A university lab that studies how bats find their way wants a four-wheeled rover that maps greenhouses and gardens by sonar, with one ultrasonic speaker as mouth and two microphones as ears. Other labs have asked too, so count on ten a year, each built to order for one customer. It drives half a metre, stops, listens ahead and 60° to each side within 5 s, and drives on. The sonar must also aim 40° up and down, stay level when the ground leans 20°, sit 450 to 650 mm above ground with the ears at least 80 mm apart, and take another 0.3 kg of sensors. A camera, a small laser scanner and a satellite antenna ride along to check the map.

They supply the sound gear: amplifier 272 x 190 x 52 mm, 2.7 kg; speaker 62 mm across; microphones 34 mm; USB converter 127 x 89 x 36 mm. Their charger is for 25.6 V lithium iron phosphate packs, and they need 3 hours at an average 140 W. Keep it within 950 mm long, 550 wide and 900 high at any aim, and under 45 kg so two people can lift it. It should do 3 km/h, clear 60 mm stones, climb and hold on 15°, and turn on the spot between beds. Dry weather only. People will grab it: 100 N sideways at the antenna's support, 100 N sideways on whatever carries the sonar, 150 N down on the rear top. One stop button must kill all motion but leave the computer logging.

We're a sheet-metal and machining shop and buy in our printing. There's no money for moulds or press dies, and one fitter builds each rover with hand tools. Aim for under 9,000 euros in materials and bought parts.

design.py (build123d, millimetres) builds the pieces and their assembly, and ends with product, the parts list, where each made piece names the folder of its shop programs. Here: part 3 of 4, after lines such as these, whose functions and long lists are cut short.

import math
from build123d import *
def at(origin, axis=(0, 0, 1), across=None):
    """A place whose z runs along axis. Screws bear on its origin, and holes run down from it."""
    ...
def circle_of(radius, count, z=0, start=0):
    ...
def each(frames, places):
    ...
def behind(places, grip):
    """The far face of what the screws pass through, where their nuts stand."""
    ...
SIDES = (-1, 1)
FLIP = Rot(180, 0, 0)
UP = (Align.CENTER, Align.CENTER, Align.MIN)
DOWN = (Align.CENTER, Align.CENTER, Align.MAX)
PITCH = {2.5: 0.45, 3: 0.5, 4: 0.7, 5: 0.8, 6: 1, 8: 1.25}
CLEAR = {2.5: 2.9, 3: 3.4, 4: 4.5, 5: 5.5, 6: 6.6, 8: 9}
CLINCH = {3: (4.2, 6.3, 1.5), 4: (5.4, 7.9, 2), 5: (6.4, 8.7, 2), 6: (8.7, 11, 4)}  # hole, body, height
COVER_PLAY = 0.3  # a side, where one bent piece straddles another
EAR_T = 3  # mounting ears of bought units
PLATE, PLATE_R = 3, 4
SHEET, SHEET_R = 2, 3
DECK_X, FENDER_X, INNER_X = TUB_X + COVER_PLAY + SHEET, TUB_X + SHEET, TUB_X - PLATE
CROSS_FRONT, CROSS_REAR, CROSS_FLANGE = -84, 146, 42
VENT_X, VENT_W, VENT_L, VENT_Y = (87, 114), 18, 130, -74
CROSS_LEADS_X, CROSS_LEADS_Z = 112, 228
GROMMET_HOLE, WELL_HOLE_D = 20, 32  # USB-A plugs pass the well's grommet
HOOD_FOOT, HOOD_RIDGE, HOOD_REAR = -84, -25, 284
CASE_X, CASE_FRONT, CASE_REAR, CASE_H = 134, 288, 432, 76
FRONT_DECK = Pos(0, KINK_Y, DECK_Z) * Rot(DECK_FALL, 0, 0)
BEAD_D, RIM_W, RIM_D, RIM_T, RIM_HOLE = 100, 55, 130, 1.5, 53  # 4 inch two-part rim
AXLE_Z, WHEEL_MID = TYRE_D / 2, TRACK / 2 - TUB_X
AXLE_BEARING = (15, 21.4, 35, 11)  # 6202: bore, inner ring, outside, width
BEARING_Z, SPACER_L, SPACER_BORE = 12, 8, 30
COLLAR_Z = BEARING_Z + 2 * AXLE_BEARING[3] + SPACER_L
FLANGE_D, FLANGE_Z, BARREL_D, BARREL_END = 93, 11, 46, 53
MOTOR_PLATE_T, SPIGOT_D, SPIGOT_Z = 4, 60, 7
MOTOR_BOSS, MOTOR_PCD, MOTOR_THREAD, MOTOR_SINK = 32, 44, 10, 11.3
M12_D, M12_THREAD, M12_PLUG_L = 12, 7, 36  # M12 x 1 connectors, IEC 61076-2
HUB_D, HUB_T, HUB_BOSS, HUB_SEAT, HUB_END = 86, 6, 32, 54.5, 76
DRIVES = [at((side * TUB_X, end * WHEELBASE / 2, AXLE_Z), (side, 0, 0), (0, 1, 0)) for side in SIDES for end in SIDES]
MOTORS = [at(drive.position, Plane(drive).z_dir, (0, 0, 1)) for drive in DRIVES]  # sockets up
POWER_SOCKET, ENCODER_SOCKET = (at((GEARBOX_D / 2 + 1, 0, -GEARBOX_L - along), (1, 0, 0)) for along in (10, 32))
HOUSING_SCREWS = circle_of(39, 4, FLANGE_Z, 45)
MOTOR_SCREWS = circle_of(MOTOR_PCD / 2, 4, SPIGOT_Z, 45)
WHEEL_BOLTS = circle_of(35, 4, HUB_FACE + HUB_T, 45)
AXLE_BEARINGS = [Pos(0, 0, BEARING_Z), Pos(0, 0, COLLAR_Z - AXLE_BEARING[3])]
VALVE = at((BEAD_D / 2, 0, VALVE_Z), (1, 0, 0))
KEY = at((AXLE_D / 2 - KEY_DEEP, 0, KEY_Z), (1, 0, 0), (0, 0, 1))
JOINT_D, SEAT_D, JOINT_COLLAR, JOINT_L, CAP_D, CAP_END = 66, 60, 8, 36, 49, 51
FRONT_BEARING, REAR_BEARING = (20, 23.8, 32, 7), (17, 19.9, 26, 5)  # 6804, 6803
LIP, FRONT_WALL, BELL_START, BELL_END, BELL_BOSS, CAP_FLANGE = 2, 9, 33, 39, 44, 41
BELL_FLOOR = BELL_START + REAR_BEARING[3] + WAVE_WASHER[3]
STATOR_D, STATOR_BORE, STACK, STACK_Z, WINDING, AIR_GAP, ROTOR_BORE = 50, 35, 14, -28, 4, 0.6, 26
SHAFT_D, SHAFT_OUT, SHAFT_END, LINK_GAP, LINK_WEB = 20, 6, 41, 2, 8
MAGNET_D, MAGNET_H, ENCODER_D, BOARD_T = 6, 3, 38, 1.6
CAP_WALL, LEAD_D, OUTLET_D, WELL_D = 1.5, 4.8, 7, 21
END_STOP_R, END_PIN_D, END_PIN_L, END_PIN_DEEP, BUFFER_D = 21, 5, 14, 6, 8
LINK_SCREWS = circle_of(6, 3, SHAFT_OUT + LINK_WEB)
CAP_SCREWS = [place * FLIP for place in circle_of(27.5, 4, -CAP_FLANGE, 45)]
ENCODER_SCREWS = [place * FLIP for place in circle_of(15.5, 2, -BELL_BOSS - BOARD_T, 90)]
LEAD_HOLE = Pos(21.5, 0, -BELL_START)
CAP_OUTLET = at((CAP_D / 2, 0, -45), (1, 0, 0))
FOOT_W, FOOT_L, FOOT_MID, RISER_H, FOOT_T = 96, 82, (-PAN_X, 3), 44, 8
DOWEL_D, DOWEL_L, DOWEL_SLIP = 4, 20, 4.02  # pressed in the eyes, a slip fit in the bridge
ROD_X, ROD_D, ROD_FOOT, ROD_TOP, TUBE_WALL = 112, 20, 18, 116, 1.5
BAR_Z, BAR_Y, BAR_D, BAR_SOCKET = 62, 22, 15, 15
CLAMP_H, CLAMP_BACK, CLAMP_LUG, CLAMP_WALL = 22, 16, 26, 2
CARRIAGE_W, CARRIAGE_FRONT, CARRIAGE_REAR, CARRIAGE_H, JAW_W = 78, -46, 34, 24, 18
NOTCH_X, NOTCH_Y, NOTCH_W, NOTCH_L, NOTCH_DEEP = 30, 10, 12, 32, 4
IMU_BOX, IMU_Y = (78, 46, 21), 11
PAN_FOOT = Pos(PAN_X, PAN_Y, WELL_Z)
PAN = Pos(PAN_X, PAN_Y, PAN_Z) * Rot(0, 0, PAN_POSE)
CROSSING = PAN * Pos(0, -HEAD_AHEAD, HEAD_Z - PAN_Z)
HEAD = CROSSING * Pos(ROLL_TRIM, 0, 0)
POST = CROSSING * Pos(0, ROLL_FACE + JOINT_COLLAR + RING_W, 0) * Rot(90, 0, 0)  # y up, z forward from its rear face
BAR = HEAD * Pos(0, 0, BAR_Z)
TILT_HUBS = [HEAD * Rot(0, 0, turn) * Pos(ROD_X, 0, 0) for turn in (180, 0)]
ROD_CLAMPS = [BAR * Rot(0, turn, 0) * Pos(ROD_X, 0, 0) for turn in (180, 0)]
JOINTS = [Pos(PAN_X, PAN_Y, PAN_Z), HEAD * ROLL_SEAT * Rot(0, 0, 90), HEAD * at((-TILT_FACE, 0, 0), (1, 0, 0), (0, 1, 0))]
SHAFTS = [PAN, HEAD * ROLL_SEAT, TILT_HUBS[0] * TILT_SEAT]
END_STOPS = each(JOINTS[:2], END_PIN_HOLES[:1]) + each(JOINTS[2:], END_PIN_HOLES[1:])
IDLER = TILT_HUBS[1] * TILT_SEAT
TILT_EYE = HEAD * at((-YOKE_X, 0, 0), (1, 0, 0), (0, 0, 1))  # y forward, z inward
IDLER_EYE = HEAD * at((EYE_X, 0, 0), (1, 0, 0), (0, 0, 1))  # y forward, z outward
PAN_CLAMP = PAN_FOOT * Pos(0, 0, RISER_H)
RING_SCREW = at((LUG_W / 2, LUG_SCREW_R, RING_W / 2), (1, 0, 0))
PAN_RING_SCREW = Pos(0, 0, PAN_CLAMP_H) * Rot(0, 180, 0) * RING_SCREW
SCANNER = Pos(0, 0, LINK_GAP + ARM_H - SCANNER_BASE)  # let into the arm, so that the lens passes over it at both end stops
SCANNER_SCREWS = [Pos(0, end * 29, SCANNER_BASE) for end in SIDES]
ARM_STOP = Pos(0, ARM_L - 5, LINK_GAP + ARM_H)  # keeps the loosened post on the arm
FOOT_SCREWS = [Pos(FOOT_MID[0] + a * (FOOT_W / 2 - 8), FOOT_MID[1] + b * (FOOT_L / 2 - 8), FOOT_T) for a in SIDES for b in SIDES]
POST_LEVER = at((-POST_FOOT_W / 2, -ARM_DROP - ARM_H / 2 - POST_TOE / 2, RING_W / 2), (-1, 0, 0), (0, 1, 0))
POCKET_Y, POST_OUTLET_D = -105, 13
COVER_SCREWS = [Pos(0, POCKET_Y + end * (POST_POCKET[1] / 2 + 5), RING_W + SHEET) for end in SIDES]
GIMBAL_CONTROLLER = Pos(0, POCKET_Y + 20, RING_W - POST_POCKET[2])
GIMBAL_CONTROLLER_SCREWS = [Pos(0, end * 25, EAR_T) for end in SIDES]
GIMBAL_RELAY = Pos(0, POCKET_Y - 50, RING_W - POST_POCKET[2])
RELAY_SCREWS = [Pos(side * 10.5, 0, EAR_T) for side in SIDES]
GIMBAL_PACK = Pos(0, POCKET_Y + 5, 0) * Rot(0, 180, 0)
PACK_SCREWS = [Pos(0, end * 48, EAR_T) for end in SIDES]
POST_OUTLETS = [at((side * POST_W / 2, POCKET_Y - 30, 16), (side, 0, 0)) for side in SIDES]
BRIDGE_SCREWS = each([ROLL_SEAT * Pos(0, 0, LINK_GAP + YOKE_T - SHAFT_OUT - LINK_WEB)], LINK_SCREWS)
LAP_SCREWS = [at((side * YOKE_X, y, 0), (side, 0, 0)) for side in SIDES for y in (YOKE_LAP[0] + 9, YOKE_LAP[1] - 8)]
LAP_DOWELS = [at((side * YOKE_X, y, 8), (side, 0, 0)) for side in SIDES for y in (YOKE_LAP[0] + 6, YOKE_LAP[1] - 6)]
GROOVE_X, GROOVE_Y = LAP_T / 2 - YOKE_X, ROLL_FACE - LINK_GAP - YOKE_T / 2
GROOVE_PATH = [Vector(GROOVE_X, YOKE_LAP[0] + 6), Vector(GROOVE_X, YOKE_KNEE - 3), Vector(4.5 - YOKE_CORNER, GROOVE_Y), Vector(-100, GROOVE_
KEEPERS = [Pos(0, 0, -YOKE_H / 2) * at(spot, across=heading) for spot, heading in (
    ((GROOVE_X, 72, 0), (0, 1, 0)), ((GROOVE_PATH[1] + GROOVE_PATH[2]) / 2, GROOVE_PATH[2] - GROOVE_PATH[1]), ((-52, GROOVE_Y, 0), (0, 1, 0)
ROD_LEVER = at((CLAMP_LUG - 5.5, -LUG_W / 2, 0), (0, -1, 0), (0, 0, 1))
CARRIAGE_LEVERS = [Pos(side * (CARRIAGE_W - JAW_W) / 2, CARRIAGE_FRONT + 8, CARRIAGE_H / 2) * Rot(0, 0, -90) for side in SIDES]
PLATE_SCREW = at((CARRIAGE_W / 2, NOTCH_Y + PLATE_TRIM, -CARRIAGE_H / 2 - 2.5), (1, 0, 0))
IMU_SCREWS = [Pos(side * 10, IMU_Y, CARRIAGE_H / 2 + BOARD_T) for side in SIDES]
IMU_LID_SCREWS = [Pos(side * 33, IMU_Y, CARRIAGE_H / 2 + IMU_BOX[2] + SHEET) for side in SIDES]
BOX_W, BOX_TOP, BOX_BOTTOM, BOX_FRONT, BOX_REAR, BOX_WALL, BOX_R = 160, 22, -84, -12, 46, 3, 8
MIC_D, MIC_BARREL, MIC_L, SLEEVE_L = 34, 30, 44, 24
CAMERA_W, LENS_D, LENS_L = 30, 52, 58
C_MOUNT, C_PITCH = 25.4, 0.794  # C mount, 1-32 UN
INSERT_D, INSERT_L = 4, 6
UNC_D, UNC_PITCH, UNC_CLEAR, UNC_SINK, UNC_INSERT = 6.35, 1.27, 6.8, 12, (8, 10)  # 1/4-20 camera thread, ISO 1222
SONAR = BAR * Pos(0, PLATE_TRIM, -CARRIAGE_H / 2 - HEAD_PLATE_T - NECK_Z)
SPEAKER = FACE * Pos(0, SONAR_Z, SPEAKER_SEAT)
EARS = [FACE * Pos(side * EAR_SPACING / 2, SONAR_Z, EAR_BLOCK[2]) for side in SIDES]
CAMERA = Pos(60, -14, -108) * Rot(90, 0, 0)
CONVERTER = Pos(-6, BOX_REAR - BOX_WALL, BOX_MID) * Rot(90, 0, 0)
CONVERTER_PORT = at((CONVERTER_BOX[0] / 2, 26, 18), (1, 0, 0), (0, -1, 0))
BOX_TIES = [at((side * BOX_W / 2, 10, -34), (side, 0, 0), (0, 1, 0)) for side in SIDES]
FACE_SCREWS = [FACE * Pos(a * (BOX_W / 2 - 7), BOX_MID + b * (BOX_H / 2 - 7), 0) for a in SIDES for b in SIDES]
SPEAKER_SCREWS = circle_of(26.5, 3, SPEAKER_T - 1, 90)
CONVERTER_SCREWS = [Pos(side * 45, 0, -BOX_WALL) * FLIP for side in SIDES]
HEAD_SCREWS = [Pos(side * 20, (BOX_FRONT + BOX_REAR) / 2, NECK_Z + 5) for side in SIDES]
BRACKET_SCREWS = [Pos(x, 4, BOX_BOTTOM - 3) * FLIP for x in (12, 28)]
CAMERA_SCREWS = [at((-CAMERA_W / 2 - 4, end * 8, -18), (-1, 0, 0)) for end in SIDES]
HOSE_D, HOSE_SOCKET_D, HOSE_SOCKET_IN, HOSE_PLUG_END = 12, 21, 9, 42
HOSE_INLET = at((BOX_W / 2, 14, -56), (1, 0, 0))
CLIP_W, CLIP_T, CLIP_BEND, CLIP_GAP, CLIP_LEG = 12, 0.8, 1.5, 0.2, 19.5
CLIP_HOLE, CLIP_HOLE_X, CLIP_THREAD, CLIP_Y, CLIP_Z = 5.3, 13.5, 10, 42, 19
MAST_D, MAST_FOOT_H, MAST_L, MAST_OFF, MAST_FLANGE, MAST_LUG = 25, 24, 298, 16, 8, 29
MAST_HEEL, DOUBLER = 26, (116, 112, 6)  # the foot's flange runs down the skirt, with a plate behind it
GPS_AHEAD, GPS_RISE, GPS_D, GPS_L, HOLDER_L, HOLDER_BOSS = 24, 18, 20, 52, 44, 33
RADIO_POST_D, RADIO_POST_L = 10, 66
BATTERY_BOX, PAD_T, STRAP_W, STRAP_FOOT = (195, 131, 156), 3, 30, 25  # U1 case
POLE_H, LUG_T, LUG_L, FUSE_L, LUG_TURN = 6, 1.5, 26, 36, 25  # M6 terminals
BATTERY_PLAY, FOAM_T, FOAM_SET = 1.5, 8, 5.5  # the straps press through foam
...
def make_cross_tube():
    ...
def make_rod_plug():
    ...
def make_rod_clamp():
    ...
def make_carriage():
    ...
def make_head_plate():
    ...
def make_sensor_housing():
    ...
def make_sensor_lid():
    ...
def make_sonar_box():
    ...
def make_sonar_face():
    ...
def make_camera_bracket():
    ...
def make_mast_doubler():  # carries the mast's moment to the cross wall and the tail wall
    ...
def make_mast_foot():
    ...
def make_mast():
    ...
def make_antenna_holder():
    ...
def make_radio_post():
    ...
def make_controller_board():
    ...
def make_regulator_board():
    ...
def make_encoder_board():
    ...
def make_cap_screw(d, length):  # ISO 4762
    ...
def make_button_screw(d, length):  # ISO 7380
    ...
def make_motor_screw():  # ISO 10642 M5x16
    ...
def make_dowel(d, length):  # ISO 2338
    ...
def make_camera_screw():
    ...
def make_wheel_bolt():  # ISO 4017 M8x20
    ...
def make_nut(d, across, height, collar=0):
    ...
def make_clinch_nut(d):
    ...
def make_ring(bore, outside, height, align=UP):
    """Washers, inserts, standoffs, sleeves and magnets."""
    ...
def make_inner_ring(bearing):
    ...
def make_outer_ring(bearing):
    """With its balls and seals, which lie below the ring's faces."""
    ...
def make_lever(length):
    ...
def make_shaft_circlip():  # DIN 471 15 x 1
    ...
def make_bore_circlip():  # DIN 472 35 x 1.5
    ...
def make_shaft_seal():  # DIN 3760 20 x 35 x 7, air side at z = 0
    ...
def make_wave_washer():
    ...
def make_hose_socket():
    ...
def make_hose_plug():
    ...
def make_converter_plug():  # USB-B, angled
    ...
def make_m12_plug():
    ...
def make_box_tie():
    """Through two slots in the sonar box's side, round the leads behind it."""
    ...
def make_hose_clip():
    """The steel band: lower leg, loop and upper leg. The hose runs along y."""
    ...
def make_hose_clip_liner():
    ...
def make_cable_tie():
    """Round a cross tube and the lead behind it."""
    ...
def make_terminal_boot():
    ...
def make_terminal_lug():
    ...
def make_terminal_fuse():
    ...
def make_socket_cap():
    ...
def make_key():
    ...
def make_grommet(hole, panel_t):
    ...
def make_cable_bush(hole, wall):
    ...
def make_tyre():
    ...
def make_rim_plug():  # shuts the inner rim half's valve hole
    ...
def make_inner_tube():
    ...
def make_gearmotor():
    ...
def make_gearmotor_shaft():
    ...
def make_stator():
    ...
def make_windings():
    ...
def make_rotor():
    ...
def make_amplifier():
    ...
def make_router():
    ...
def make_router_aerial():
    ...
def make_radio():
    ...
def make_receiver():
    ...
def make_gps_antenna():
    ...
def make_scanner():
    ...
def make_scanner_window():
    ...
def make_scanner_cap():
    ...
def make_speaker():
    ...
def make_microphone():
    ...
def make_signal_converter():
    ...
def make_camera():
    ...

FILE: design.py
def make_lens():
    r = LENS_D / 2
    with BuildPart() as lens:
        turned([(0, -4), (C_MOUNT / 2, -4), (C_MOUNT / 2, 0), (17, 0), (17, 8), (r - 1, 10), (r - 1, 22), (r - 2, 22), (r - 2, 25), (r - 0.5, 25), (r - 0.5, 38), (r - 2, 38),
                (r - 2, 42), (r, 44), (r, LENS_L), (r - 2, LENS_L), (r - 7, LENS_L - 6), (6, LENS_L - 3, 20), (0, LENS_L - 3)])
        holes(circle_of(r - 0.3, 36, 38), 1.8, 13)  # ribs of the focusing ring
    return lens.part


def make_battery():
    with BuildPart() as battery:
        block(BATTERY_BOX, 6)
        fillet(battery.edges().group_by(Axis.Z)[-1], 4)
        with Locations(*TERMINALS):
            Cylinder(8, POLE_H, align=DOWN)
        holes(TERMINALS, 6, 12)
    return battery.part


def eared(kind, width):
    """The base of a unit that two screws hold on the electronics tray."""
    block((width, 2 * EARS_OF[kind] + 10, EAR_T), 3)
    holes([Pos(0, end * EARS_OF[kind], EAR_T) for end in SIDES], CLEAR[3], EAR_T)


def make_motor_driver():
    with BuildPart() as driver:
        eared("driver", 52)
        block((50, 74, 5), 1, EAR_T)
        with Locations((-4, 0, 8)):
            with GridLocations(5, 0, 5, 1):
                Box(2, 56, 11, align=UP)  # heat sink
        block((10, 48, 12), 1, 8, (19, 0))  # supply, motor and brake terminals
        holes([Pos(19, 8 * k - 20, 20) for k in range(6)], 4, 3)
        block((5, 36, 8), 1, 8, (-21, 0))  # serial and encoder plugs
    return driver.part


def make_dc_converter():
    with BuildPart() as converter:
        eared("converter", 30)
        block((64, 74, 30), 3)
        with Locations((0, 0, 30)):
            with GridLocations(7, 0, 8, 1):
                Box(4, 74, 7, align=DOWN, mode=Mode.SUBTRACT)
    return converter.part


def make_contactor():
    with BuildPart() as contactor:
        eared("contactor", 16)
        block((32, 32, 32), 2)
        with Locations((0, 0, 32)):
            with GridLocations(16, 18, 2, 2):
                Box(8, 1.2, 8, align=UP)  # blades
    return contactor.part


def make_fuse_block():
    with BuildPart() as fuses:
        eared("fuses", 24)
        block((52, 80, 20), 4)
        with Locations((0, 0, 20)):
            with GridLocations(24, 13, 2, 4):
                Box(19, 5, 10, align=UP)  # blade fuses
            with GridLocations(0, 66, 1, 2):
                Cylinder(2.5, 10, align=UP)  # plus and minus studs
    return fuses.part


def make_base_imu():
    with BuildPart() as imu:
        eared("imu", 24)
        block((24, 28, 12), 2)
    return imu.part


def make_usb_hub():
    with BuildPart() as hub:
        eared("hub", 20)
        block((34, 48, 30), 2)
        with Locations((0, 0, 11), (0, 0, 22)):  # seven ports and the supply
            with GridLocations(34, 20, 2, 2):
                Box(12, 13, 6, mode=Mode.SUBTRACT)
        with Locations((0, 24, 11)):
            Box(9, 12, 4, mode=Mode.SUBTRACT)  # to the computer
    return hub.part


def make_computer():
    with BuildPart() as computer:
        block((117, 112, 51), 12)
        with Locations(*[(58.5, y, 22) for y in (-36, -18, 0, 18, 36)]):
            Box(14, 14, 12, mode=Mode.SUBTRACT)  # supply, three USB and network sockets
        holes(COMPUTER_SCREWS, 3, 8, 2 * SHEET)
    return computer.part


def make_gimbal_controller():
    with BuildPart() as controller:
        block((26, 58, EAR_T), 4)
        block((22, 26, 5), 1, EAR_T, (0, 4))
        block((24, 6, 7), 0.5, EAR_T, (0, -15))  # motor, encoder, sensor and USB plugs
        holes(GIMBAL_CONTROLLER_SCREWS, CLEAR[3], EAR_T)
    return controller.part


def make_gimbal_relay():
    with BuildPart() as relay:
        block((28, 18, EAR_T), 4)
        block((14, 16, 12), 1, EAR_T)
        holes(RELAY_SCREWS, CLEAR[3], EAR_T)
    return relay.part


def make_gimbal_pack():
    with BuildPart() as pack:
        block((46, 84, 36), 6)
        fillet(pack.edges().group_by(Axis.Z)[-1], 4)
        block((18, 106, EAR_T), 4)
        holes(PACK_SCREWS, CLEAR[3], EAR_T)
    return pack.part


def make_cradle_imu():
    with BuildPart() as imu:
        block((26, 18, BOARD_T), 2, CARRIAGE_H / 2, (0, IMU_Y))
        block((8, 12, 3), 0.5, CARRIAGE_H / 2 + BOARD_T, (0, IMU_Y))
        holes(IMU_SCREWS, CLEAR[2.5], BOARD_T)
    return imu.part


def make_fan_frame():
    with BuildPart() as frame:
        block((60, 60, -15), 4, -PLATE)
        holes([Location()], 57, 15, PLATE)
        holes(FAN_SCREWS, 4.3, 15, PLATE)
        with Locations((0, 0, -PLATE)):
            Cylinder(14.5, 2.4, align=DOWN)
            Box(58, 3, 2.4, align=DOWN)
            Box(3, 58, 2.4, align=DOWN)
    return frame.part


def make_fan_rotor():
    with BuildPart() as rotor:
        with Locations((0, 0, -PLATE - 2.4)):
            Cylinder(14, 12, align=DOWN)
        with Locations(*each(circle_of(20, 7, -PLATE - 9), [Rot(35, 0, 0)])):
            Box(14.5, 13, 1)
    return rotor.part


def make_stop_body():
    with BuildPart() as body:
        turned([(0, -13), (PANEL_D / 2, -13), (PANEL_D / 2, 0), (14.75, 0), (14.75, 11, 1.2), (9.15, 11), (9.15, 5), (0, 5)])
    return body.part


def make_stop_head():
    with BuildPart() as head:
        turned([(0, 10), (9, 10), (9, 20), (20, 20, 1.5), (20, 39, 9.5), (0, 39)])
    return head.part


def make_stop_contacts():
    with BuildPart() as contacts:
        block((29.5, 29.5, -6), 2, -13)
        block((20, 38, -28), 1, -19)
    return contacts.part


def make_main_switch():
    with BuildPart() as switch:
        turned([(0, -34), (20, -34, 2), (20, -PLATE), (PANEL_D / 2, -PLATE), (PANEL_D / 2, 12), (6.1, 12), (6.1, 3.1), (6.6, 3.1), (6.6, 0), (0, 0)])
        with Locations((-10, 0, -34), (10, 0, -34)):
            Cylinder(3, 10, align=DOWN)  # studs
    return switch.part


def make_main_switch_key():
    with BuildPart() as key:
        Cylinder(6, 18, align=UP)
        Cylinder(6.5, 3, align=UP)
        block((21, 7, 18), 3, 14)
    return key.part


def make_charge_socket():
    with BuildPart() as plug:
        turned([(0, -14), (SOCKET_D / 2, -14), (SOCKET_D / 2, 0), (9.5, 0), (9.5, 2), (8, 2), (8, 7), (6.5, 7), (6.5, -3), (0, -3)])
        with Locations((-3, 0, -3), (3, 0, -3)):
            Cylinder(1, 8, align=UP)
    return plug.part


if __name__ == "__main__":
    def copies(piece, places, frames=(Location(),)):
        return [place * piece for place in each(frames, places)]

    m2_5x6, m2_5x10, m3x8, m4x16 = make_cap_screw(2.5, 6), make_cap_screw(2.5, 10), make_cap_screw(3, 8), make_cap_screw(4, 16)
    button, short_button, clinch_m4, lock_nut = make_button_screw(4, 10), make_button_screw(4, 8), make_clinch_nut(4), make_nut(4, 7, 3.2, 1.8)
    front_inner, front_outer, insert = make_inner_ring(FRONT_BEARING), make_outer_ring(FRONT_BEARING), make_ring(3, INSERT_D, INSERT_L, DOWN)
    stack, idler_bearing = [Pos(0, 0, STACK_Z)], IDLER * Pos(0, 0, -JOINT_COLLAR - FRONT_BEARING[3])
    strap_screws = each(each([BATTERY_TRAY], STRAPS), STRAP_SCREWS)
    scanner, gps = PAN * SCANNER, MAST_TOP * Pos(0, -GPS_AHEAD, GPS_RISE)

    assembly = Compound(children=[
        Location() * make_tub(),  # Tub-1
        Location() * make_nose_wall(),  # Nose wall-1
        Location() * make_tail_wall(),  # Tail wall-1
        *copies(make_cross_wall(), CROSS_WALLS),  # Cross wall
        Location() * make_gimbal_well(),  # Gimbal well-1
        MAST_DOUBLER * make_mast_doubler(),  # Mast doubler-1
        Location() * make_main_deck(),  # Main deck-1
        Location() * make_right_front_deck(),  # Right front deck-1
        Location() * make_left_front_deck(),  # Left front deck-1
        *copies(make_filter_mat(), [Pos(side * sum(VENT_X) / 2, VENT_Y, -SHEET) for side in SIDES], [FRONT_DECK]),  # Filter mat
        Location() * make_hood(),  # Hood-1
        Location() * make_rear_case(),  # Rear case-1
        Location() * make_rear_lid(),  # Rear lid-1
        *copies(button, SKIRT_SCREWS + FENDER_SCREWS),  # Deck screw
        *copies(clinch_m4, behind(SKIRT_SCREWS, DECK_X - INNER_X) + behind(FENDER_SCREWS, SHEET + PLATE)),  # Deck nut
        *copies(short_button, HOOD_SCREWS),  # Hood screw
        *copies(clinch_m4, behind(HOOD_SCREWS, 2 * SHEET)),  # Hood nut
        *copies(short_button, CASE_SCREWS),  # Case screw
        *copies(clinch_m4, behind(CASE_SCREWS, 2 * SHEET)),  # Case nut
        *copies(short_button, LID_SCREWS),  # Lid screw
        *copies(clinch_m4, behind(LID_SCREWS, 2 * SHEET + COVER_PLAY)),  # Lid nut
        *copies(make_grommet(GROMMET_HOLE, SHEET), GROMMETS),  # Grommet
        WELL_HOLE * make_grommet(WELL_HOLE_D, PLATE),  # Well grommet-1

        *copies(make_gearmotor(), MOTORS),  # Gearmotor
        *copies(make_m12_plug(), [POWER_SOCKET], MOTORS),  # Motor plug
        *copies(make_m12_plug(), [ENCODER_SOCKET], MOTORS),  # Encoder plug
        *copies(make_gearmotor_shaft(), DRIVES),  # Gearmotor shaft
        *copies(make_motor_plate(), DRIVES),  # Motor plate
        *copies(make_motor_screw(), MOTOR_SCREWS, DRIVES),  # Motor screw
        *copies(make_axle_housing(), DRIVES),  # Axle housing
        *copies(make_cap_screw(6, 20), HOUSING_SCREWS, DRIVES),  # Housing screw
        *copies(make_clinch_nut(6), behind(HOUSING_SCREWS, FLANGE_Z + PLATE), DRIVES),  # Housing nut
        *copies(make_outer_ring(AXLE_BEARING), AXLE_BEARINGS, DRIVES),  # Axle bearing outer
        *copies(make_inner_ring(AXLE_BEARING), AXLE_BEARINGS, DRIVES),  # Axle bearing inner
        *copies(make_bearing_spacer(), [Pos(0, 0, BEARING_Z + AXLE_BEARING[3])], DRIVES),  # Bearing spacer
        *copies(make_inner_spacer(), [Pos(0, 0, BEARING_Z + AXLE_BEARING[3])], DRIVES),  # Inner spacer
        *copies(make_bore_circlip(), [Pos(0, 0, COLLAR_Z + 0.1)], DRIVES),  # Bore circlip

        *copies(make_shaft_seal(), [Pos(0, 0, BARREL_END - 1) * FLIP], DRIVES),  # Shaft seal
        *copies(make_axle(), DRIVES),  # Axle
        *copies(make_shaft_circlip(), [Pos(0, 0, BEARING_Z - 1.1)], DRIVES),  # Shaft circlip
        *copies(make_key(), [KEY], DRIVES),  # Hub key
        *copies(make_wheel_hub(), DRIVES),  # Wheel hub
        *copies(make_ring(6.6, 22, 2), [Pos(0, 0, HUB_END)], DRIVES),  # Hub washer
        *copies(make_cap_screw(6, 16), [Pos(0, 0, HUB_END + 2)], DRIVES),  # Hub screw
        *copies(make_rim_half(), [Pos(0, 0, WHEEL_MID), Pos(0, 0, WHEEL_MID) * FLIP], DRIVES),  # Rim half
        *copies(make_tyre(), [Pos(0, 0, WHEEL_MID)], DRIVES),  # Tyre
        *copies(make_inner_tube(), [Pos(0, 0, WHEEL_MID)], DRIVES),  # Inner tube
        *copies(make_rim_plug(), [Pos(0, 0, WHEEL_MID) * FLIP * VALVE], DRIVES),  # Rim plug
        *copies(make_wheel_bolt(), WHEEL_BOLTS, DRIVES),  # Wheel bolt
        *copies(make_nut(8, 13, 6.8, 2.4), behind(WHEEL_BOLTS, HUB_T + 2 * RIM_T), DRIVES),  # Wheel nut

        BATTERY_TRAY * make_battery_tray(),  # Battery tray-1
        BATTERY_TRAY * Pos(0, 0, SHEET) * make_battery_pad(),  # Battery pad-1
        BATTERY * make_battery(),  # Battery-1
        *copies(make_battery_strap(), STRAPS, [BATTERY_TRAY]),  # Battery strap
        *copies(make_strap_pad(), each(STRAPS, [Pos(0, 0, PAD_T + BATTERY_BOX[2] + FOAM_SET - FOAM_T)]), [BATTERY_TRAY]),  # Strap pad
        BATTERY * TERMINALS[0] * make_terminal_fuse(),  # Terminal fuse-1
        BATTERY * TERMINALS[1] * make_terminal_lug(),  # Terminal lug-1
        *copies(make_button_screw(6, 12), each(TERMINALS, [Pos(0, 0, LUG_T)]), [BATTERY]),  # Terminal screw
        *copies(make_terminal_boot(), TERMINALS, [BATTERY]),  # Terminal boot
        *copies(button, strap_screws),  # Strap screw
        *copies(clinch_m4, behind(strap_screws, PLATE + 2 * SHEET)),  # Strap nut
        Location() * make_electronics_tray(),  # Electronics tray-1
        *copies(button, TRAY_SCREWS),  # Tray screw
        *copies(clinch_m4, behind(TRAY_SCREWS, PLATE + SHEET)),  # Tray nut
        *copies(make_motor_driver(), MOTOR_DRIVERS),  # Motor driver
        *copies(make_dc_converter(), DC_CONVERTERS),  # DC converter
        CONTACTOR * make_contactor(),  # Contactor-1
        FUSE_BLOCK * make_fuse_block(),  # Fuse block-1
        BASE_IMU * make_base_imu(),  # Base IMU-1
        USB_HUB * make_usb_hub(),  # USB hub-1
        *copies(m3x8, UNIT_SCREWS),  # Unit screw
        *copies(make_clinch_nut(3), behind(UNIT_SCREWS + each([REGULATOR], REGULATOR_SCREWS), EAR_T + PLATE)),  # Unit nut
        *copies(make_ring(3, CLINCH[3][0], STANDOFF_L), STANDOFFS),  # Standoff
        CONTROLLER * make_controller_board(),  # Controller board-1
        REGULATOR * Pos(0, 0, STANDOFF_L - PLATE) * make_regulator_board(),  # Regulator board-1
        *copies(m3x8, [Pos(0, 0, STANDOFF_L + BOARD_T)], STANDOFFS),  # Board screw
        REGULATOR * make_regulator_cover(),  # Regulator cover-1
        *copies(m3x8, REGULATOR_SCREWS, [REGULATOR]),  # Regulator cover screw
        FAN * make_fan_frame(),  # Fan frame-1
        FAN * make_fan_rotor(),  # Fan rotor-1
        *copies(make_cap_screw(4, 25), FAN_SCREWS, [FAN]),  # Fan screw
        *copies(lock_nut, behind(FAN_SCREWS, PLATE + 15), [FAN]),  # Fan nut
        MAIN_SWITCH * make_main_switch(),  # Main switch-1
        MAIN_SWITCH * make_main_switch_key(),  # Main switch key-1
        MAIN_SWITCH * make_nut(PANEL_D, 27, 5),  # Main switch nut-1
        CHARGE_SOCKET * make_charge_socket(),  # Charge socket-1
        *copies(make_nut(SOCKET_D, 19, 3), behind([CHARGE_SOCKET], PLATE)),  # Charge socket nut
        CHARGE_SOCKET * make_socket_cap(),  # Socket cap-1
        STOP * make_stop_body(),  # Stop button body-1
        STOP * make_stop_head(),  # Stop button head-1
        STOP * make_stop_contacts(),  # Stop button contacts-1
        *copies(make_ring(PANEL_D, 29, 6), behind([STOP], SHEET)),  # Stop button nut
        COMPUTER * make_computer(),  # Computer-1
        *copies(m3x8, COMPUTER_SCREWS, [COMPUTER]),  # Computer screw
        ROUTER * make_router(),  # Router-1
        *copies(make_router_aerial(), AERIALS),  # Router aerial
        RADIO_POST * make_radio_post(),  # Radio post-1
        RADIO_POST * Pos(0, 0, RADIO_POST_L) * make_radio(),  # Telemetry radio-1
        RECEIVER * make_receiver(),  # Remote receiver-1
        *copies(button, [*each([ROUTER], ROUTER_SCREWS), RADIO_POST * UNDER_LID, RECEIVER * UNDER_LID]),  # Radio screw
        AMP * make_amplifier(),  # Amplifier-1
        *copies(make_cap_screw(4, 12), AMP_SCREWS, [AMP]),  # Amplifier screw
        *copies(clinch_m4, behind(AMP_SCREWS, 6 + PLATE), [AMP]),  # Amplifier nut
        AMP * CLIP_FOOT * make_hose_clip(),  # Hose clip-1
        AMP * CLIP_FOOT * make_hose_clip_liner(),  # Hose clip liner-1
        AMP * CLIP_SCREW * Pos(0, 0, 2 * CLIP_T + CLIP_GAP) * make_button_screw(5, 10),  # Hose clip screw-1
        MAST * make_mast_foot(),  # Mast foot-1
        *copies(make_cap_screw(5, 25), MAST_SCREWS, [MAST]),  # Mast screw
        *copies(make_clinch_nut(5), behind(MAST_SCREWS, MAST_FLANGE + DECK_X - INNER_X + DOUBLER[2]), [MAST]),  # Mast nut
        MAST * make_mast(),  # Mast-1
        MAST_TOP * make_antenna_holder(),  # Antenna holder-1
        MAST_TOP * HOLDER_SCREW * make_cap_screw(4, 40),  # Holder screw-1
        *copies(lock_nut, behind([HOLDER_SCREW], HOLDER_BOSS), [MAST_TOP]),  # Holder nut
        gps * make_gps_antenna(),  # GPS antenna-1
        *copies(make_nut(8, 13, 4), behind([gps], 4)),  # Antenna nut

        *copies(make_joint_housing(), JOINTS),  # Joint housing
        *copies(make_stator(), stack, JOINTS),  # Joint stator
        *copies(make_windings(), stack, JOINTS),  # Joint windings
        *copies(make_rotor(), stack, SHAFTS),  # Joint rotor
        *copies(make_joint_shaft(), SHAFTS),  # Joint shaft
        *copies(front_outer, [Pos(0, 0, -FRONT_WALL)], JOINTS),  # Output bearing outer
        *copies(front_inner, [Pos(0, 0, -FRONT_WALL)], JOINTS),  # Output bearing inner
        *copies(make_outer_ring(REAR_BEARING), [Pos(0, 0, -BELL_START) * FLIP], JOINTS),  # Rear bearing outer
        *copies(make_inner_ring(REAR_BEARING), [Pos(0, 0, -BELL_START) * FLIP], JOINTS),  # Rear bearing inner
        *copies(make_ring(0, MAGNET_D, MAGNET_H), [Pos(0, 0, -SHAFT_END)], SHAFTS),  # Encoder magnet
        *copies(make_wave_washer(), [Pos(0, 0, -BELL_FLOOR)], JOINTS),  # Wave washer
        *copies(make_end_bell(), JOINTS),  # End bell
        *copies(make_encoder_board(), [Pos(0, 0, -BELL_BOSS - BOARD_T)], JOINTS),  # Encoder board
        *copies(m2_5x6, ENCODER_SCREWS, JOINTS),  # Encoder screw
        *copies(make_joint_cap(), JOINTS),  # Joint cap
        *copies(make_cable_bush(LEAD_D, BELL_END - BELL_START), [LEAD_HOLE], JOINTS),  # Bell bush
        *copies(make_cable_bush(OUTLET_D, 2), [CAP_OUTLET], JOINTS),  # Cap bush
        *copies(m2_5x10, CAP_SCREWS, JOINTS),  # Cap screw
        *copies(make_dowel(END_PIN_D, END_PIN_L), [Pos(0, 0, -END_PIN_DEEP)], END_STOPS),  # End stop pin
        *copies(make_ring(END_PIN_D - 0.2, BUFFER_D, END_PIN_L - END_PIN_DEEP), END_STOPS),  # End stop buffer
        *copies(m4x16, LINK_SCREWS, [SHAFTS[0], SHAFTS[2], IDLER]),  # Link screw
        *copies(m4x16, [PAN_CLAMP * PAN_RING_SCREW, POST * RING_SCREW, TILT_EYE * RING_SCREW, MAST * MAST_PINCH]),  # Pinch screw
        PAN_FOOT * make_pan_riser(),  # Pan riser-1
        PAN_CLAMP * make_pan_clamp(),  # Pan clamp-1
        *copies(make_cap_screw(5, 60), FOOT_SCREWS, [PAN_CLAMP]),  # Foot screw
        *copies(make_clinch_nut(5), behind(FOOT_SCREWS, FOOT_T + PLATE), [PAN_FOOT]),  # Foot nut
        PAN * make_pan_arm(),  # Pan arm-1
        PAN * ARM_STOP * m3x8,  # Arm stop screw-1
        scanner * make_scanner(),  # Laser scanner-1
        scanner * make_scanner_window(),  # Scanner window-1
        scanner * make_scanner_cap(),  # Scanner cap-1
        *copies(m2_5x10, SCANNER_SCREWS, [scanner]),  # Scanner screw
        POST * make_roll_post(),  # Roll post-1
        *copies(make_cable_bush(POST_OUTLET_D, 4), POST_OUTLETS, [POST]),  # Post bush
        POST * POST_LEVER * make_lever(35),  # Post lever-1
        POST * GIMBAL_CONTROLLER * make_gimbal_controller(),  # Gimbal controller-1
        POST * GIMBAL_RELAY * make_gimbal_relay(),  # Gimbal relay-1
        *copies(m3x8, RELAY_SCREWS, [POST * GIMBAL_RELAY]),  # Relay screw
        POST * make_post_cover(),  # Post cover-1
        POST * GIMBAL_PACK * make_gimbal_pack(),  # Gimbal battery-1
        *copies(m3x8, each([GIMBAL_CONTROLLER], GIMBAL_CONTROLLER_SCREWS) + COVER_SCREWS + each([GIMBAL_PACK], PACK_SCREWS), [POST]),  # Post screw
        HEAD * make_yoke_bridge(),  # Yoke bridge-1
        *copies(make_cable_keeper(), KEEPERS, [HEAD]),  # Cable keeper
        TILT_EYE * make_tilt_eye(),  # Tilt eye-1
        IDLER_EYE * make_idler_eye(),  # Idler eye-1
        *copies(make_cap_screw(4, 20), LAP_SCREWS + BRIDGE_SCREWS, [HEAD]),  # Yoke screw
        *copies(make_dowel(DOWEL_D, DOWEL_L), behind(LAP_DOWELS, 0), [HEAD]),  # Yoke dowel
        idler_bearing * front_outer,  # Idler bearing outer-1
        idler_bearing * front_inner,  # Idler bearing inner-1
        IDLER * make_idler_pin(),  # Idler pin-1
        *copies(make_tilt_hub(), TILT_HUBS),  # Tilt hub
        *copies(make_cradle_rod(), [Pos(0, 0, ROD_FOOT)], TILT_HUBS),  # Cradle rod
        *copies(make_rod_plug(), [Pos(0, 0, ROD_TOP)], TILT_HUBS),  # Rod plug
        *copies(make_rod_clamp(), ROD_CLAMPS),  # Rod clamp
        *copies(make_lever(16), [ROD_LEVER], ROD_CLAMPS),  # Rod lever
        *copies(make_cross_tube(), [at((CLAMP_BACK - BAR_SOCKET - ROD_X, end * BAR_Y, 0), (1, 0, 0)) for end in SIDES], [BAR]),  # Cross tube
        BAR * at((-84, BAR_Y, 0), (1, 0, 0), (0, 0, -1)) * make_cable_tie(),  # Cable tie-1
        BAR * make_carriage(),  # Carriage-1
        *copies(make_lever(20), CARRIAGE_LEVERS, [BAR]),  # Carriage lever
        BAR * PLATE_SCREW * Pos(0, 0, NOTCH_X + 12 - CARRIAGE_W / 2) * make_cap_screw(4, 12),  # Plate screw-1
        BAR * make_cradle_imu(),  # Cradle IMU-1
        *copies(m2_5x6, IMU_SCREWS, [BAR]),  # IMU screw
        BAR * make_sensor_housing(),  # Sensor housing-1
        BAR * make_sensor_lid(),  # Sensor lid-1
        *copies(make_cap_screw(3, 30), IMU_LID_SCREWS, [BAR]),  # Sensor lid screw

        SONAR * make_head_plate(),  # Head plate-1
        *copies(make_camera_screw(), HEAD_SCREWS, [SONAR]),  # Head screw
        *copies(make_ring(UNC_D, *UNC_INSERT, DOWN), each(HEAD_SCREWS, [Pos(0, 0, -5)]), [SONAR]),  # Neck insert
        SONAR * make_sonar_box(),  # Sonar box-1
        SONAR * HOSE_INLET * make_hose_socket(),  # Hose socket-1
        *copies(make_nut(HOSE_SOCKET_D, 25, 4), behind([HOSE_INLET], BOX_WALL), [SONAR]),  # Hose socket nut
        SONAR * HOSE_INLET * make_hose_plug(),  # Hose plug-1
        *copies(make_box_tie(), BOX_TIES, [SONAR]),  # Box tie
        SONAR * make_sonar_face(),  # Sonar face-1
        *copies(insert, each(FACE_SCREWS + BRACKET_SCREWS + each([SPEAKER], SPEAKER_SCREWS), [Pos(0, 0, -BOX_WALL)]), [SONAR]),  # Insert
        *copies(m3x8, FACE_SCREWS, [SONAR]),  # Face screw
        SONAR * SPEAKER * make_speaker(),  # Speaker-1
        *copies(m3x8, SPEAKER_SCREWS, [SONAR * SPEAKER]),  # Speaker screw
        *copies(make_microphone(), EARS, [SONAR]),  # Microphone
        *copies(make_ring(MIC_BARREL - 1, MIC_D + 0.3, SLEEVE_L, DOWN), EARS, [SONAR]),  # Microphone sleeve
        SONAR * CONVERTER * make_signal_converter(),  # Signal converter-1
        SONAR * CONVERTER * CONVERTER_PORT * make_converter_plug(),  # Converter plug-1
        *copies(m3x8, CONVERTER_SCREWS, [SONAR * CONVERTER]),  # Converter screw
        SONAR * make_camera_bracket(),  # Camera bracket-1
        *copies(m3x8, BRACKET_SCREWS + each([CAMERA], CAMERA_SCREWS), [SONAR]),  # Bracket screw
        SONAR * CAMERA * make_camera(),  # Camera-1
        SONAR * CAMERA * make_lens(),  # Camera lens-1
    ])

    def n(name, *numbers):
        return [f"{name}-{k}" for k in numbers]

    def lot(name, count, k=1):
        """The k-th set of count copies."""
        return n(name, *range(count * (k - 1) + 1, count * k + 1))

    def made(material, finish, *names, **more):
        return {name: {"folder": name.lower().replace(" ", "_"), "material": material, "finish": finish, **more} for name in names}

    def standard(size, *names, finish="stainless steel"):
        return {name: {"bought": size, "finish": finish} for name in names}

    def unit(sold_as, material, finish, grams, *threads, **more):
        return {"bought": sold_as, "material": material, "finish": finish, "grams": grams, **({"threads": list(threads)} if threads else {}), **more}

    def thread(place, d, start, end, male=False, pitch=None):
        return {"male": male, "d": d, "pitch": pitch or PITCH[d], "from": point(place, z=-start), "to": point(place, z=-end)}

    def way(place, x=0, y=0, z=1):
        return (point(place, x, y, z) - place.position).normalized()

    def put(names, direction=(0, 0, 1), travel=30, **more):
        return {"put": [names] if isinstance(names, str) else names, "from": way(direction) if isinstance(direction, Location) else direction, "travel": travel, **more}

    def fit(name, spots, first=1, travel=30):
        """Fasteners go in along their own axes, those of one direction together."""
        steps = {}
        for k, spot in enumerate(spots, first):
            steps.setdefault(tuple(round(v, 3) + 0 for v in way(spot)), put([], spot, travel))["put"].append(f"{name}-{k}")
        return list(steps.values())

    def press_in(name, screws, first=1):
        return fit(name, behind(screws, 0), first, 5)

    def group(name, first, *steps):
        return {"group": name, "steps": [{"put": [first] if isinstance(first, str) else first}, *steps]}

    def rings(name, k):
        return [f"{name} bearing outer-{k}", f"{name} bearing inner-{k}"]

    def drive_steps(k, out):
        inward = out * FLIP
        return [
            group(f"motor {k}", [f"Gearmotor-{k}", f"Gearmotor shaft-{k}"], put(f"Motor plate-{k}", out), put(lot("Motor screw", 4, k), out)),
            group(f"axle {k}", f"Axle housing-{k}", put(rings("Axle", 2 * k - 1), out, 50), put(f"Bearing spacer-{k}", out, 40), put(f"Inner spacer-{k}", out, 40),
                  put(rings("Axle", 2 * k), out), put(f"Bore circlip-{k}", out), put(f"Shaft seal-{k}", out),
                  put(f"Axle-{k}", out, 60),  # pressed in against a sleeve under the inboard inner ring
                  put(f"Shaft circlip-{k}", inward), put(f"Hub key-{k}", out * KEY)),
            put(f"@motor {k}", out, 150), put(f"@axle {k}", out), put(lot("Housing screw", 4, k), out),
            {"put": [f"Motor plug-{k}", f"Encoder plug-{k}"], "path": [(0, 0, 15), way(out) * 30, (0, 0, 150)]}]

    def wheel_steps(k, out):
        inward = out * FLIP
        return [
            group(f"inner rim {k}", f"Rim half-{2 * k}", put(f"Rim plug-{k}", out * VALVE * FLIP)),
            group(f"wheel {k}", [f"Tyre-{k}", f"Inner tube-{k}"], put(f"Rim half-{2 * k - 1}", out, 50), put(f"@inner rim {k}", inward, 50),
                  put(f"Wheel hub-{k}", out, 50), put(lot("Wheel bolt", 4, k), out, 50), put(lot("Wheel nut", 4, k), inward, 50)),
            put(f"@wheel {k}", out, 80), put(f"Hub washer-{k}", out), put(f"Hub screw-{k}", out)]

    def joint_steps(k):
        rear, pins = JOINTS[k - 1] * FLIP, ([1], [2], [3, 4])[k - 1]
        return [
            group(f"rotor {k}", f"Joint shaft-{k}", put(f"Joint rotor-{k}", rear, 40), put(f"Encoder magnet-{k}", rear), put(rings("Rear", k), rear)),
            group(f"bell {k}", f"End bell-{k}", put([f"Bell bush-{k}", f"Wave washer-{k}"], rear * FLIP)),
            group(f"joint {k}", f"Joint housing-{k}", put(n("End stop pin", *pins), rear * FLIP), put(n("End stop buffer", *pins), rear * FLIP),
                  put(rings("Output", k), rear, 40), put([f"Joint stator-{k}", f"Joint windings-{k}"], rear, 40),
                  put(f"@rotor {k}", rear, 50), put(f"@bell {k}", rear), put(f"Encoder board-{k}", rear), put(lot("Encoder screw", 2, k), rear),
                  put(f"Joint cap-{k}", rear), put(lot("Cap screw", 4, k), rear), put(f"Cap bush-{k}", JOINTS[k - 1] * CAP_OUTLET))]

    def joint_case(k):
        return [f"{name}-{k}" for name in ("Joint housing", "Joint stator", "Joint windings", "Output bearing outer", "Rear bearing outer", "Wave washer", "End bell", "Encoder board",
                                           "Joint cap", "Bell bush", "Cap bush", "Pinch screw")] + lot("Encoder screw", 2, k) + lot("Cap screw", 4, k)

    def joint_output(k):
        return [f"{name}-{k}" for name in ("Joint shaft", "Joint rotor", "Output bearing inner", "Rear bearing inner", "Encoder magnet")]

    def wheel_body(k):
        return [*(f"{name}-{k}" for name in ("Axle", "Inner spacer", "Gearmotor shaft", "Shaft circlip", "Hub key", "Wheel hub", "Hub washer", "Hub screw", "Tyre", "Inner tube", "Rim plug")),
                *lot("Axle bearing inner", 2, k), *lot("Rim half", 2, k), *lot("Wheel bolt", 4, k), *lot("Wheel nut", 4, k)]

    def joined(how, host, names):
        return [[name, host, how] for name in names]

    def on(body, place, *spots):
        return [(body, point(place, *spot)) for spot in spots]

    def beside(stops, *shift):
        return [(body, spot + Vector(shift)) for body, spot in stops]

    def cable(d, colour, *stops):
        """Stops are (x, y, z) on the frame, or (body, point); the cable runs smoothly through them."""
        bodies, spots = zip(*[stop if len(stop) == 2 else ("frame", Vector(stop)) for stop in stops])
        legs = [(b - a) / (b - a).length ** 2 for a, b in zip(spots, spots[1:])]
        ways = [(a + b).normalized() for a, b in zip(legs[:1] + legs, legs + legs[-1:])]
        return {"d": d, "finish": f"{colour} plastic", "through": [list(stop) for stop in zip(bodies, spots, ways)]}

    def through(grommet, lane, depth=PLATE):
        """One of five lanes into a grommet, from its outer side."""
        return on("frame", grommet * circle_of(4.4, 5)[lane], (0, 0, 6), (0, 0, -depth - 6))

    def tail_run(lane):
        """From under the hood into the rear case."""
        return through(DECK_GROMMET, lane, CASE_FRONT - HOOD_REAR + 3 * SHEET)

    def header(x, y):
        """Up out of a plug on the controller board."""
        return on("frame", CONTROLLER, (x, y, BOARD_T), (x, y, 14))

    def crossing(s, y, aside, rise):
        """Through a cross wall's grommet on side s, toward the battery's bay."""
        return [(s * (CROSS_LEADS_X + aside), y + step * math.copysign(1, y), CROSS_LEADS_Z + rise) for step in (5, -8)]

    def wheel_cables(s):
        """Motor and encoder leads of one side."""
        front, rear = (on("frame", motor * POWER_SOCKET, (0, 0, M12_PLUG_L), (0, 0, M12_PLUG_L + 2)) for motor in MOTORS[s + 1:s + 3])
        inward = s * (ENCODER_SOCKET.position.Z - POWER_SOCKET.position.Z)
        return [
            cable(6.5, "black", *front, (s * 80, -168, 222), (s * 104, -126, 228), *crossing(s, CROSS_FRONT, 3, -2.5), (s * 123, -40, 236), (s * 127, -16, 262), (s * 118, -6, 279), (s * 104, -4, 282)),
            cable(6.5, "black", *rear, (s * 80, 182, 216), (s * 98, 180, 225), (s * 111, 168, 226), *crossing(s, CROSS_REAR, 3, -2.5), (s * 125, 84, 228), (s * 126, 42, 260), (s * 118, 30, 279), (s * 104, 28, 282)),
            cable(4, "grey", *beside(front, inward, 0, 0), (s * 60, -166, 220), (s * 96, -122, 226), *crossing(s, CROSS_FRONT, -4, 1), (s * 116, -52, 246),
                  (s * 112, -40, 280), (s * 76, -22, 298), (s * 59, -2, 292), (s * 59, 0, 282)),
            cable(4, "grey", *beside(rear, inward, 0, 0), (s * 60, 174, 216), (s * 96, 168, 226), *crossing(s, CROSS_REAR, -4, -2), (s * 108, 104, 232), (s * 116, 90, 256),
                  (s * 110, 64, 282), (s * 76, 46, 298), (s * 59, 26, 292), (s * 59, 24, 282))]

    def yoke_run(aside):
        """Along the groove under the yoke, aside of its middle, and down out of the pocket by the roll axis."""
        knee, corner = GROOVE_PATH[1:3]
        slant = [knee + (corner - knee) * share for share in (0.1, 0.5, 0.8, 0.92)]
        return on("yoke", HEAD * Pos(-aside, 0, -8.5), (GROOVE_X, 54, -4), (GROOVE_X, 64, 0), (GROOVE_X, 82, 0), *map(tuple, slant),
                  (-115, GROOVE_Y + aside, 0), (-108, GROOVE_Y + aside, 0), (-98, GROOVE_Y + aside, 0), (-58, GROOVE_Y + aside, 0), (-44, GROOVE_Y + aside, 0), (-34, GROOVE_Y + aside, -14))

    def joint_cables(k, body, run, x):
        """Motor and encoder leads from a gimbal joint, out of its cap and along run to the controller's plug at x."""
        joint, side = JOINTS[k], math.copysign(1, x)
        y = 195.5 + 5 * (k == 0)
        run = run + on("pan link", CROSSING, (side * 26, y, -137), (side * 15, y, -137), (x, 198, -124), (x, 200, -103))
        return [cable(3.4, "black", *on(body, joint, (21.4, 0, STACK_Z - WINDING), (21.3, 0, -38), (20.8, 0, -42), (22.8, 0, -44.3), (26, 0, -44.5), (28, 0, -49)), *run),
                cable(1.6, "black", *on(body, joint, (15, 0, -46.3), (22, 0, -46.8), (25, 0, -47), (26.6, 0, -50)), *beside(run[:-2], 0, 0, 2.6), *beside(run[-2:], side * 2.6, 0, 0))]

    def pan_loop(rise, y):
        """Up through the well's grommet, round the slack loop over the pan motor's leads, and into the post at y."""
        return (on("frame", WELL_HOLE * Pos(rise - 6, 10), (0, 0, -10), (0, 0, 8))
                + on("frame", PAN_FOOT * Pos(0, 0, rise), (50, 62, 36), (76, 40, 46), (110, 42, 50), (121, 76, 58), (88, 118, 74))
                + on("pan link", CROSSING, (57, y + 8, rise - 168), (43, y + 2, -135), (26, y, -131.5), (15, y, -131.5)))

    SHEET_ALLOY, BAR_ALLOY = "aluminium 5052-H32", "aluminium 6061-T6"
    BLACK, PALE = "#1d1d22 anodised", "#e9e6dc plastic"
    GEARMOTOR = "brushless planetary gear motor 56 mm, 24 V 80 W, 49:1, 78 rpm, 8 N m, with encoder and spring-applied brake 0.3 N m"
    TORQUE_MOTOR = "frameless torque motor 50 x 14, bore 26, 0.42 N m"
    TYRE = "pneumatic block-tread tyre for a 4 inch rim with inner tube, 260 x 78, 120 kg"
    STOP_BUTTON = "latching emergency stop button, 22 mm hole, 40 mm mushroom, 2 NC, 3 A"
    ISOLATOR, SOCKET, AXIAL_FAN = "battery isolator switch 48 V 100 A", "GX16 panel socket, 2 poles, 7 A", "sealed axial fan 60 mm, 12 V 1.6 W"
    WIFI, LIDAR, CAMERA_UNIT = "dual-band wireless router with three aerials, 12 V 6 W", "360 degree laser scanner, 12 m, USB 5 V 1 W", "USB colour camera with C-mount lens, 5 V 1 W"
    HOSE_CONNECTOR = "circular connector SP21, 15 poles, 5 A, panel socket and cable plug for 7 to 12 mm"
    P_CLIP = "P-clip 12 mm, band 12 wide, rubber-lined steel, M5"
    GIMBAL = ("pan", "head roll", "tilt")
    FOUR, THREE = range(1, 5), range(1, 4)
    LEFT, RIGHT, AHEAD, ASTERN, BELOW = way(HEAD, 1, 0, 0), way(HEAD, -1, 0, 0), way(HEAD, 0, -1, 0), way(HEAD, 0, 1, 0), (0, 0, -1)

    product = {
        "name": "Robat four-wheeled sonar research rover",
        "yearly": 10,
        "pieces": {
            **made(SHEET_ALLOY, "#77787f paint", "Tub", "Nose wall", "Tail wall", "Cross wall", "Gimbal well", "Mast doubler"),
            **made(SHEET_ALLOY, "#b6bec8 paint", "Main deck", "Right front deck", "Left front deck"),
            **made(SHEET_ALLOY, "#687184 paint", "Hood"),
            **made(SHEET_ALLOY, "#2b2a2c paint", "Rear case", "Rear lid"),
            **made(SHEET_ALLOY, "aluminium", "Battery tray", "Battery strap", "Electronics tray"),
            **made(SHEET_ALLOY, BLACK, "Post cover"),
            **made("foam", "black foam", "Filter mat", "Strap pad"),
            **made("rubber EPDM", "black rubber", "Battery pad", "Cable keeper"),
            **made(BAR_ALLOY, "anodised aluminium", "Motor plate", "Axle housing", "Radio post"),

            **made(BAR_ALLOY, "aluminium", "Bearing spacer", "Inner spacer"),
            **made("stainless steel 303", "stainless steel", "Axle"),
            **made("free-cutting steel 11SMnPb30", "zinc steel", "Wheel hub"),
            **made("steel DC01", "#8b8a98 paint", "Rim half"),
            **made("aluminium 7075-T6", "aluminium", "Joint shaft", "Idler pin"),
            **made(BAR_ALLOY, BLACK, "Joint housing", "End bell", "Joint cap", "Pan riser", "Pan clamp", "Pan arm", "Roll post", "Yoke bridge", "Tilt eye", "Idler eye",
                   "Tilt hub", "Cradle rod", "Rod plug", "Rod clamp", "Cross tube", "Carriage", "Head plate", "Mast foot", "Mast"),
            **made("PA12", PALE, "Sonar box", "Sonar face"),
            **made("PA12", "white plastic", "Regulator cover", "Sensor lid"),
            **made("PA12", "black plastic", "Sensor housing", "Antenna holder"),
            **made("PA12", "#e8601c plastic", "Camera bracket"),
            **made("FR4", "green", "Controller board", "Regulator board", "Encoder board"),

            **standard("ISO7380 M4x8 with thread lock", "Hood screw", "Case screw", "Lid screw"),
            **standard("ISO7380 M4x10 with thread lock", "Deck screw", "Strap screw", "Tray screw"),
            **standard("ISO7380 M4x10 with nylon patch", "Radio screw"),
            **standard("ISO7380 M5x10 with thread lock", "Hose clip screw", finish="black stainless steel"),
            **standard("ISO10642 M5x16 with thread lock", "Motor screw"),
            **standard("ISO4762 M2.5x6 with nylon patch", "Encoder screw", "IMU screw"),
            **standard("ISO4762 M2.5x10 with nylon patch", "Cap screw", "Scanner screw", finish="black stainless steel"),
            **standard("ISO4762 M3x8 with nylon patch", "Unit screw", "Board screw", "Regulator cover screw", "Computer screw", "Post screw", "Relay screw", "Arm stop screw",
                       "Face screw", "Speaker screw", "Converter screw", "Bracket screw"),
            **standard("ISO4762 M3x30 with nylon patch", "Sensor lid screw"),
            **standard("ISO4762 M4x12 with thread lock", "Amplifier screw"),
            **standard("ISO4762 M4x12 with nylon patch", "Plate screw", finish="black stainless steel"),
            **standard("ISO4762 M4x16 with thread lock", "Link screw", "Pinch screw"),
            **standard("ISO4762 M4x20 with thread lock", "Yoke screw"),
            **standard("ISO4762 M4x25 with nylon patch", "Fan screw"),
            **standard("ISO4762 M4x40", "Holder screw"),
            **standard("ISO4762 M5x25 with thread lock", "Mast screw"),
            **standard("ISO4762 M5x60 with thread lock", "Foot screw"),
            **standard("ISO4762 M6x16 with thread lock", "Hub screw"),
            **standard("ISO4762 M6x20 with thread lock", "Housing screw"),
            **standard("ISO7380 M6x12 with nylon patch", "Terminal screw"),
            **standard("ISO2338 4x20", "Yoke dowel"),
            **standard("ISO2338 5x14", "End stop pin"),
            **standard("ISO4017 M8x20", "Wheel bolt"),
            **standard("ISO7040 M8", "Wheel nut"),
            **standard("ISO10511 M4", "Fan nut", "Holder nut"),
            **standard("ISO4035 M8", "Antenna nut"),
            **standard("CLINCH M3", "Unit nut"),
            **standard("CLINCH M4", "Deck nut", "Hood nut", "Case nut", "Lid nut", "Strap nut", "Tray nut", "Amplifier nut"),
            **standard("CLINCH M5", "Mast nut", "Foot nut"),
            **standard("CLINCH M6", "Housing nut"),
            **standard("STANDOFF M3x10", "Standoff"),
            **standard("INSERT M3x6", "Insert", finish="brass"),
            **standard("MAGNET 6x3", "Encoder magnet", finish="nickel"),  # magnetised across its diameter
            **standard("BEARING 6202", "Axle bearing outer", "Axle bearing inner", finish="steel"),
            **standard("BEARING 6804", "Output bearing outer", "Output bearing inner", "Idler bearing outer", "Idler bearing inner", finish="steel"),
            **standard("BEARING 6803", "Rear bearing outer", "Rear bearing inner", finish="steel"),

            "Hub washer": unit("extra large washer ISO 7094, 6.6 x 22 x 2", "stainless steel", "stainless steel", 5.5),
            "Hub key": unit("parallel key DIN6885 A 5 x 5 x 16, steel C45", "steel C45", "bright steel", 2.93),
            "Shaft circlip": unit("shaft circlip DIN 471 15 x 1, groove 14.3 x 1.1", "spring steel", "blackened spring steel", 0.72),
            "Bore circlip": unit("bore circlip DIN 472 35 x 1.5, groove 37 x 1.6", "spring steel", "blackened spring steel", 3.28),
            "Shaft seal": unit("rotary shaft seal 20 x 35 x 7, type AS, nbr", "rubber", "black rubber", 10),
            "Grommet": unit("rubber grommet for a 20 mm hole, 20 x 15, 2 mm panel", "rubber", "black rubber", 2),
            "Well grommet": unit("rubber grommet for a 32 mm hole, 32 x 27, 3 mm panel", "rubber", "black rubber", 3),
            **{name: unit(f"rubber sleeve grommet for a {hole} mm hole", "rubber", "black rubber", 0.1)
               for name, hole in (("Bell bush", LEAD_D), ("Cap bush", OUTLET_D), ("Post bush", POST_OUTLET_D))},
            "Wave washer": unit("wave spring washer for a 26 mm bearing bore, 25.6 x 21.4 x 0.4, 120 N", "spring steel", "bright steel", 0.49, flexible=True),
            "End stop buffer": unit("rubber buffer sleeve 8 x 8 for a 5 mm pin, 90 Shore A", "rubber NBR", "black rubber", 0.3),
            "Hose socket": unit(HOSE_CONNECTOR, "pa6", "light grey plastic", 10, thread(Location(), HOSE_SOCKET_D, 0, HOSE_SOCKET_IN, True, 1), thread(FLIP, HOSE_SOCKET_D, 2, 11, True, 1)),
            "Hose socket nut": unit(HOSE_CONNECTOR, "pa6", "light grey plastic", 1, thread(FLIP, HOSE_SOCKET_D, 0, 4, False, 1)),
            "Hose plug": unit(HOSE_CONNECTOR, "pa6", "light grey plastic", 18, thread(FLIP, HOSE_SOCKET_D, 3, 11, False, 1)),
            "Converter plug": unit("angled USB-B plug, moulded on its lead", "PVC", "grey plastic", 6),
            **{name: unit(f"M12 cable plug, {kind}, moulded on its lead", "TPU and brass", "black plastic", 14, thread(FLIP, M12_D, 0, M12_THREAD, False, 1))
               for name, kind in (("Motor plug", "L-coded, 5 poles, 12 A"), ("Encoder plug", "A-coded, 8 poles"))},
            "Terminal fuse": unit("battery terminal fuse 40 A 58 V, insulated, with M6 tongue and crimp for 10 mm2", "copper and PA6", "red plastic", 16),
            "Terminal lug": unit("insulated ring terminal 10 mm2, M6", "copper", "tin", 6),
            "Box tie": unit("cable tie 3.6 x 140, nylon, 180 N", "pa6", "black plastic", 0.5, flexible=True),
            "Hose clip": unit(P_CLIP, "zinc steel", "zinc steel", 5.9),
            "Hose clip liner": unit(P_CLIP, "rubber", "black rubber", 1.3, flexible=True),
            "Cable tie": unit("cable tie 2.5 x 100, nylon, 80 N", "pa6", "black plastic", 0.3, flexible=True),
            "Terminal boot": unit("insulating boot for a 16 mm post", "rubber EPDM", "black rubber", 1.5),
            "Socket cap": unit("rubber dust cap for GX16", "rubber EPDM", "black rubber", 1.2),
            "Rim plug": unit("rubber blanking plug for a 9 mm hole", "rubber EPDM", "black rubber", 0.4),
            "Microphone sleeve": unit("silicone sleeve 29 x 2.5, 24 long", "silicone", "#e6e6e0 rubber", 6),
            "Head screw": unit("camera screw 1/4-20 x 1/2", "stainless steel", "stainless steel", 5, thread(Location(), UNC_D, 0, 12.7, True, UNC_PITCH)),
            "Neck insert": unit("knurled heat-set insert 1/4-20, 10 long", "brass", "brass", 1.6, thread(Location(), UNC_D, 0, UNC_INSERT[1], False, UNC_PITCH)),
            **{name: unit(f"clamping lever screw M4 x {length}", "aluminium and stainless steel", "#b3262e paint", 6, thread(Location(), 4, 0, length, True))
               for name, length in (("Rod lever", 16), ("Carriage lever", 20), ("Post lever", 35))},
            "Tyre": unit(TYRE, "rubber", "#4f4b49 rubber", 850),
            "Inner tube": unit(TYRE, "butyl rubber", "black rubber", 180),
            "Gearmotor": unit(GEARMOTOR, "steel and aluminium", "steel", 1350, *[thread(screw, 5, SPIGOT_Z, SPIGOT_Z + MOTOR_THREAD) for screw in MOTOR_SCREWS],
                              *[thread(place * FLIP, M12_D, -1, M12_THREAD, True, 1) for place in (POWER_SOCKET, ENCODER_SOCKET)]),
            "Gearmotor shaft": unit(GEARMOTOR, "steel C45", "steel", 15),
            "Joint stator": unit(TORQUE_MOTOR, "laminated silicon steel", "steel", 69.3),
            "Joint windings": unit(TORQUE_MOTOR, "copper, potted", "copper", 43),
            "Joint rotor": unit(TORQUE_MOTOR, "steel ring with neodymium magnets", "nickel", 48.8),
            "Battery": unit("LiFePO4 battery 25.6 V 20 Ah, U1 case, with protection (BMS) and thermistor", "ABS", "dark grey plastic", 5600, *[thread(pole, 6, 0, 12) for pole in TERMINALS]),
            "Gimbal battery": unit("lithium gimbal battery 14.4 V 1.6 Ah with switch, fuse, protection (BMS) and thermistor", "PC", "black plastic", 210),
            "Motor driver": unit("dual brushless motor driver 34 V 2 x 15 A with current limit, encoder inputs and brake outputs", "FR4 and aluminium", "black plastic", 70),
            "Gimbal controller": unit("three-axis brushless gimbal controller and driver 14.4 V, 13 A peak, with encoder inputs and USB command port", "FR4", "blue plastic", 14),
            "Gimbal relay": unit("relay module, normally open, 20 A 16 V DC, coil 12 V 0.6 W", "FR4 and PBT", "black plastic", 8),
            "DC converter": unit("DC converter 24 V to 12 V 10 A", "aluminium", "aluminium", 260),
            "Contactor": unit("DC contactor relay 70 A, coil 12 V 2 W", "PA6", "black plastic", 45),
            "Fuse block": unit("fuse block for eight separate blade fuses (30, 10, 10, 7.5, 5, 3, 2 and 1 A) with links, plus stud and minus bar", "PBT", "black plastic", 140),
            "Base IMU": unit("inertial unit with GPS receiver, I2C, 5 V", "ABS", "red plastic", 20),
            "Cradle IMU": unit("gimbal inertial sensor module, I2C, 5 V", "FR4", "blue plastic", 3),
            "USB hub": unit("self-powered USB hub, 7 ports of 0.9 A, supply 12 V", "aluminium", "black paint", 85),
            "Computer": unit("mini computer 117 x 112 x 51, 12 V 30 W", "aluminium and ABS", "dark grey plastic", 620, *[thread(screw, 3, 4, 12) for screw in COMPUTER_SCREWS]),
            "Amplifier": unit("car audio amplifier 12 V, 4 x 60 W, to 100 kHz", "aluminium", "#232128 paint", 2700, thread(CLIP_SCREW, 5, 0, CLIP_THREAD)),
            "Router": unit(WIFI, "ASA", "white plastic", 340, *[thread(screw, 4, 2, 12) for screw in ROUTER_SCREWS]),
            "Router aerial": unit(WIFI, "ASA", "white plastic", 18),
            "Telemetry radio": unit("telemetry radio, USB 5 V, with M4 stud", "ASA", "dark grey plastic", 30, thread(Location(), 4, 0, 8, True)),
            "Remote receiver": unit("game pad receiver, USB 5 V", "ASA", "white plastic", 14, thread(FLIP, 4, 0, 10)),
            "GPS antenna": unit("helical GPS antenna 20 x 52 with M8 stud", "ASA", "silver", 28, thread(Location(), 8, 0, 14, True)),
            "Fan frame": unit(AXIAL_FAN, "pbt, glass-filled", "black plastic", 24.4),
            "Fan rotor": unit(AXIAL_FAN, "pbt, glass-filled", "dark grey plastic", 16.8),
            "Main switch": unit(ISOLATOR, "PA6", "black plastic", 85, thread(FLIP, PANEL_D, -2, 12, True, 1.5)),
            "Main switch key": unit(ISOLATOR, "PA6", "red plastic", 6),
            "Main switch nut": unit(ISOLATOR, "PA6", "black plastic", 2, thread(FLIP, PANEL_D, 0, 5, False, 1.5)),
            "Charge socket": unit(SOCKET, "zinc", "nickel", 12, thread(Location(), SOCKET_D, 0, 12, True, 1)),
            "Charge socket nut": unit(SOCKET, "zinc", "nickel", 2, thread(FLIP, SOCKET_D, 0, 3, False, 1)),
            "Stop button body": unit(STOP_BUTTON, "pa6", "black plastic", 14, thread(Location(), PANEL_D, 0.5, 13, True, 1.5)),
            "Stop button head": unit(STOP_BUTTON, "pa6", "red plastic", 14),
            "Stop button nut": unit(STOP_BUTTON, "pa6", "grey plastic", 4, thread(FLIP, PANEL_D, 0, 6, False, 1.5)),
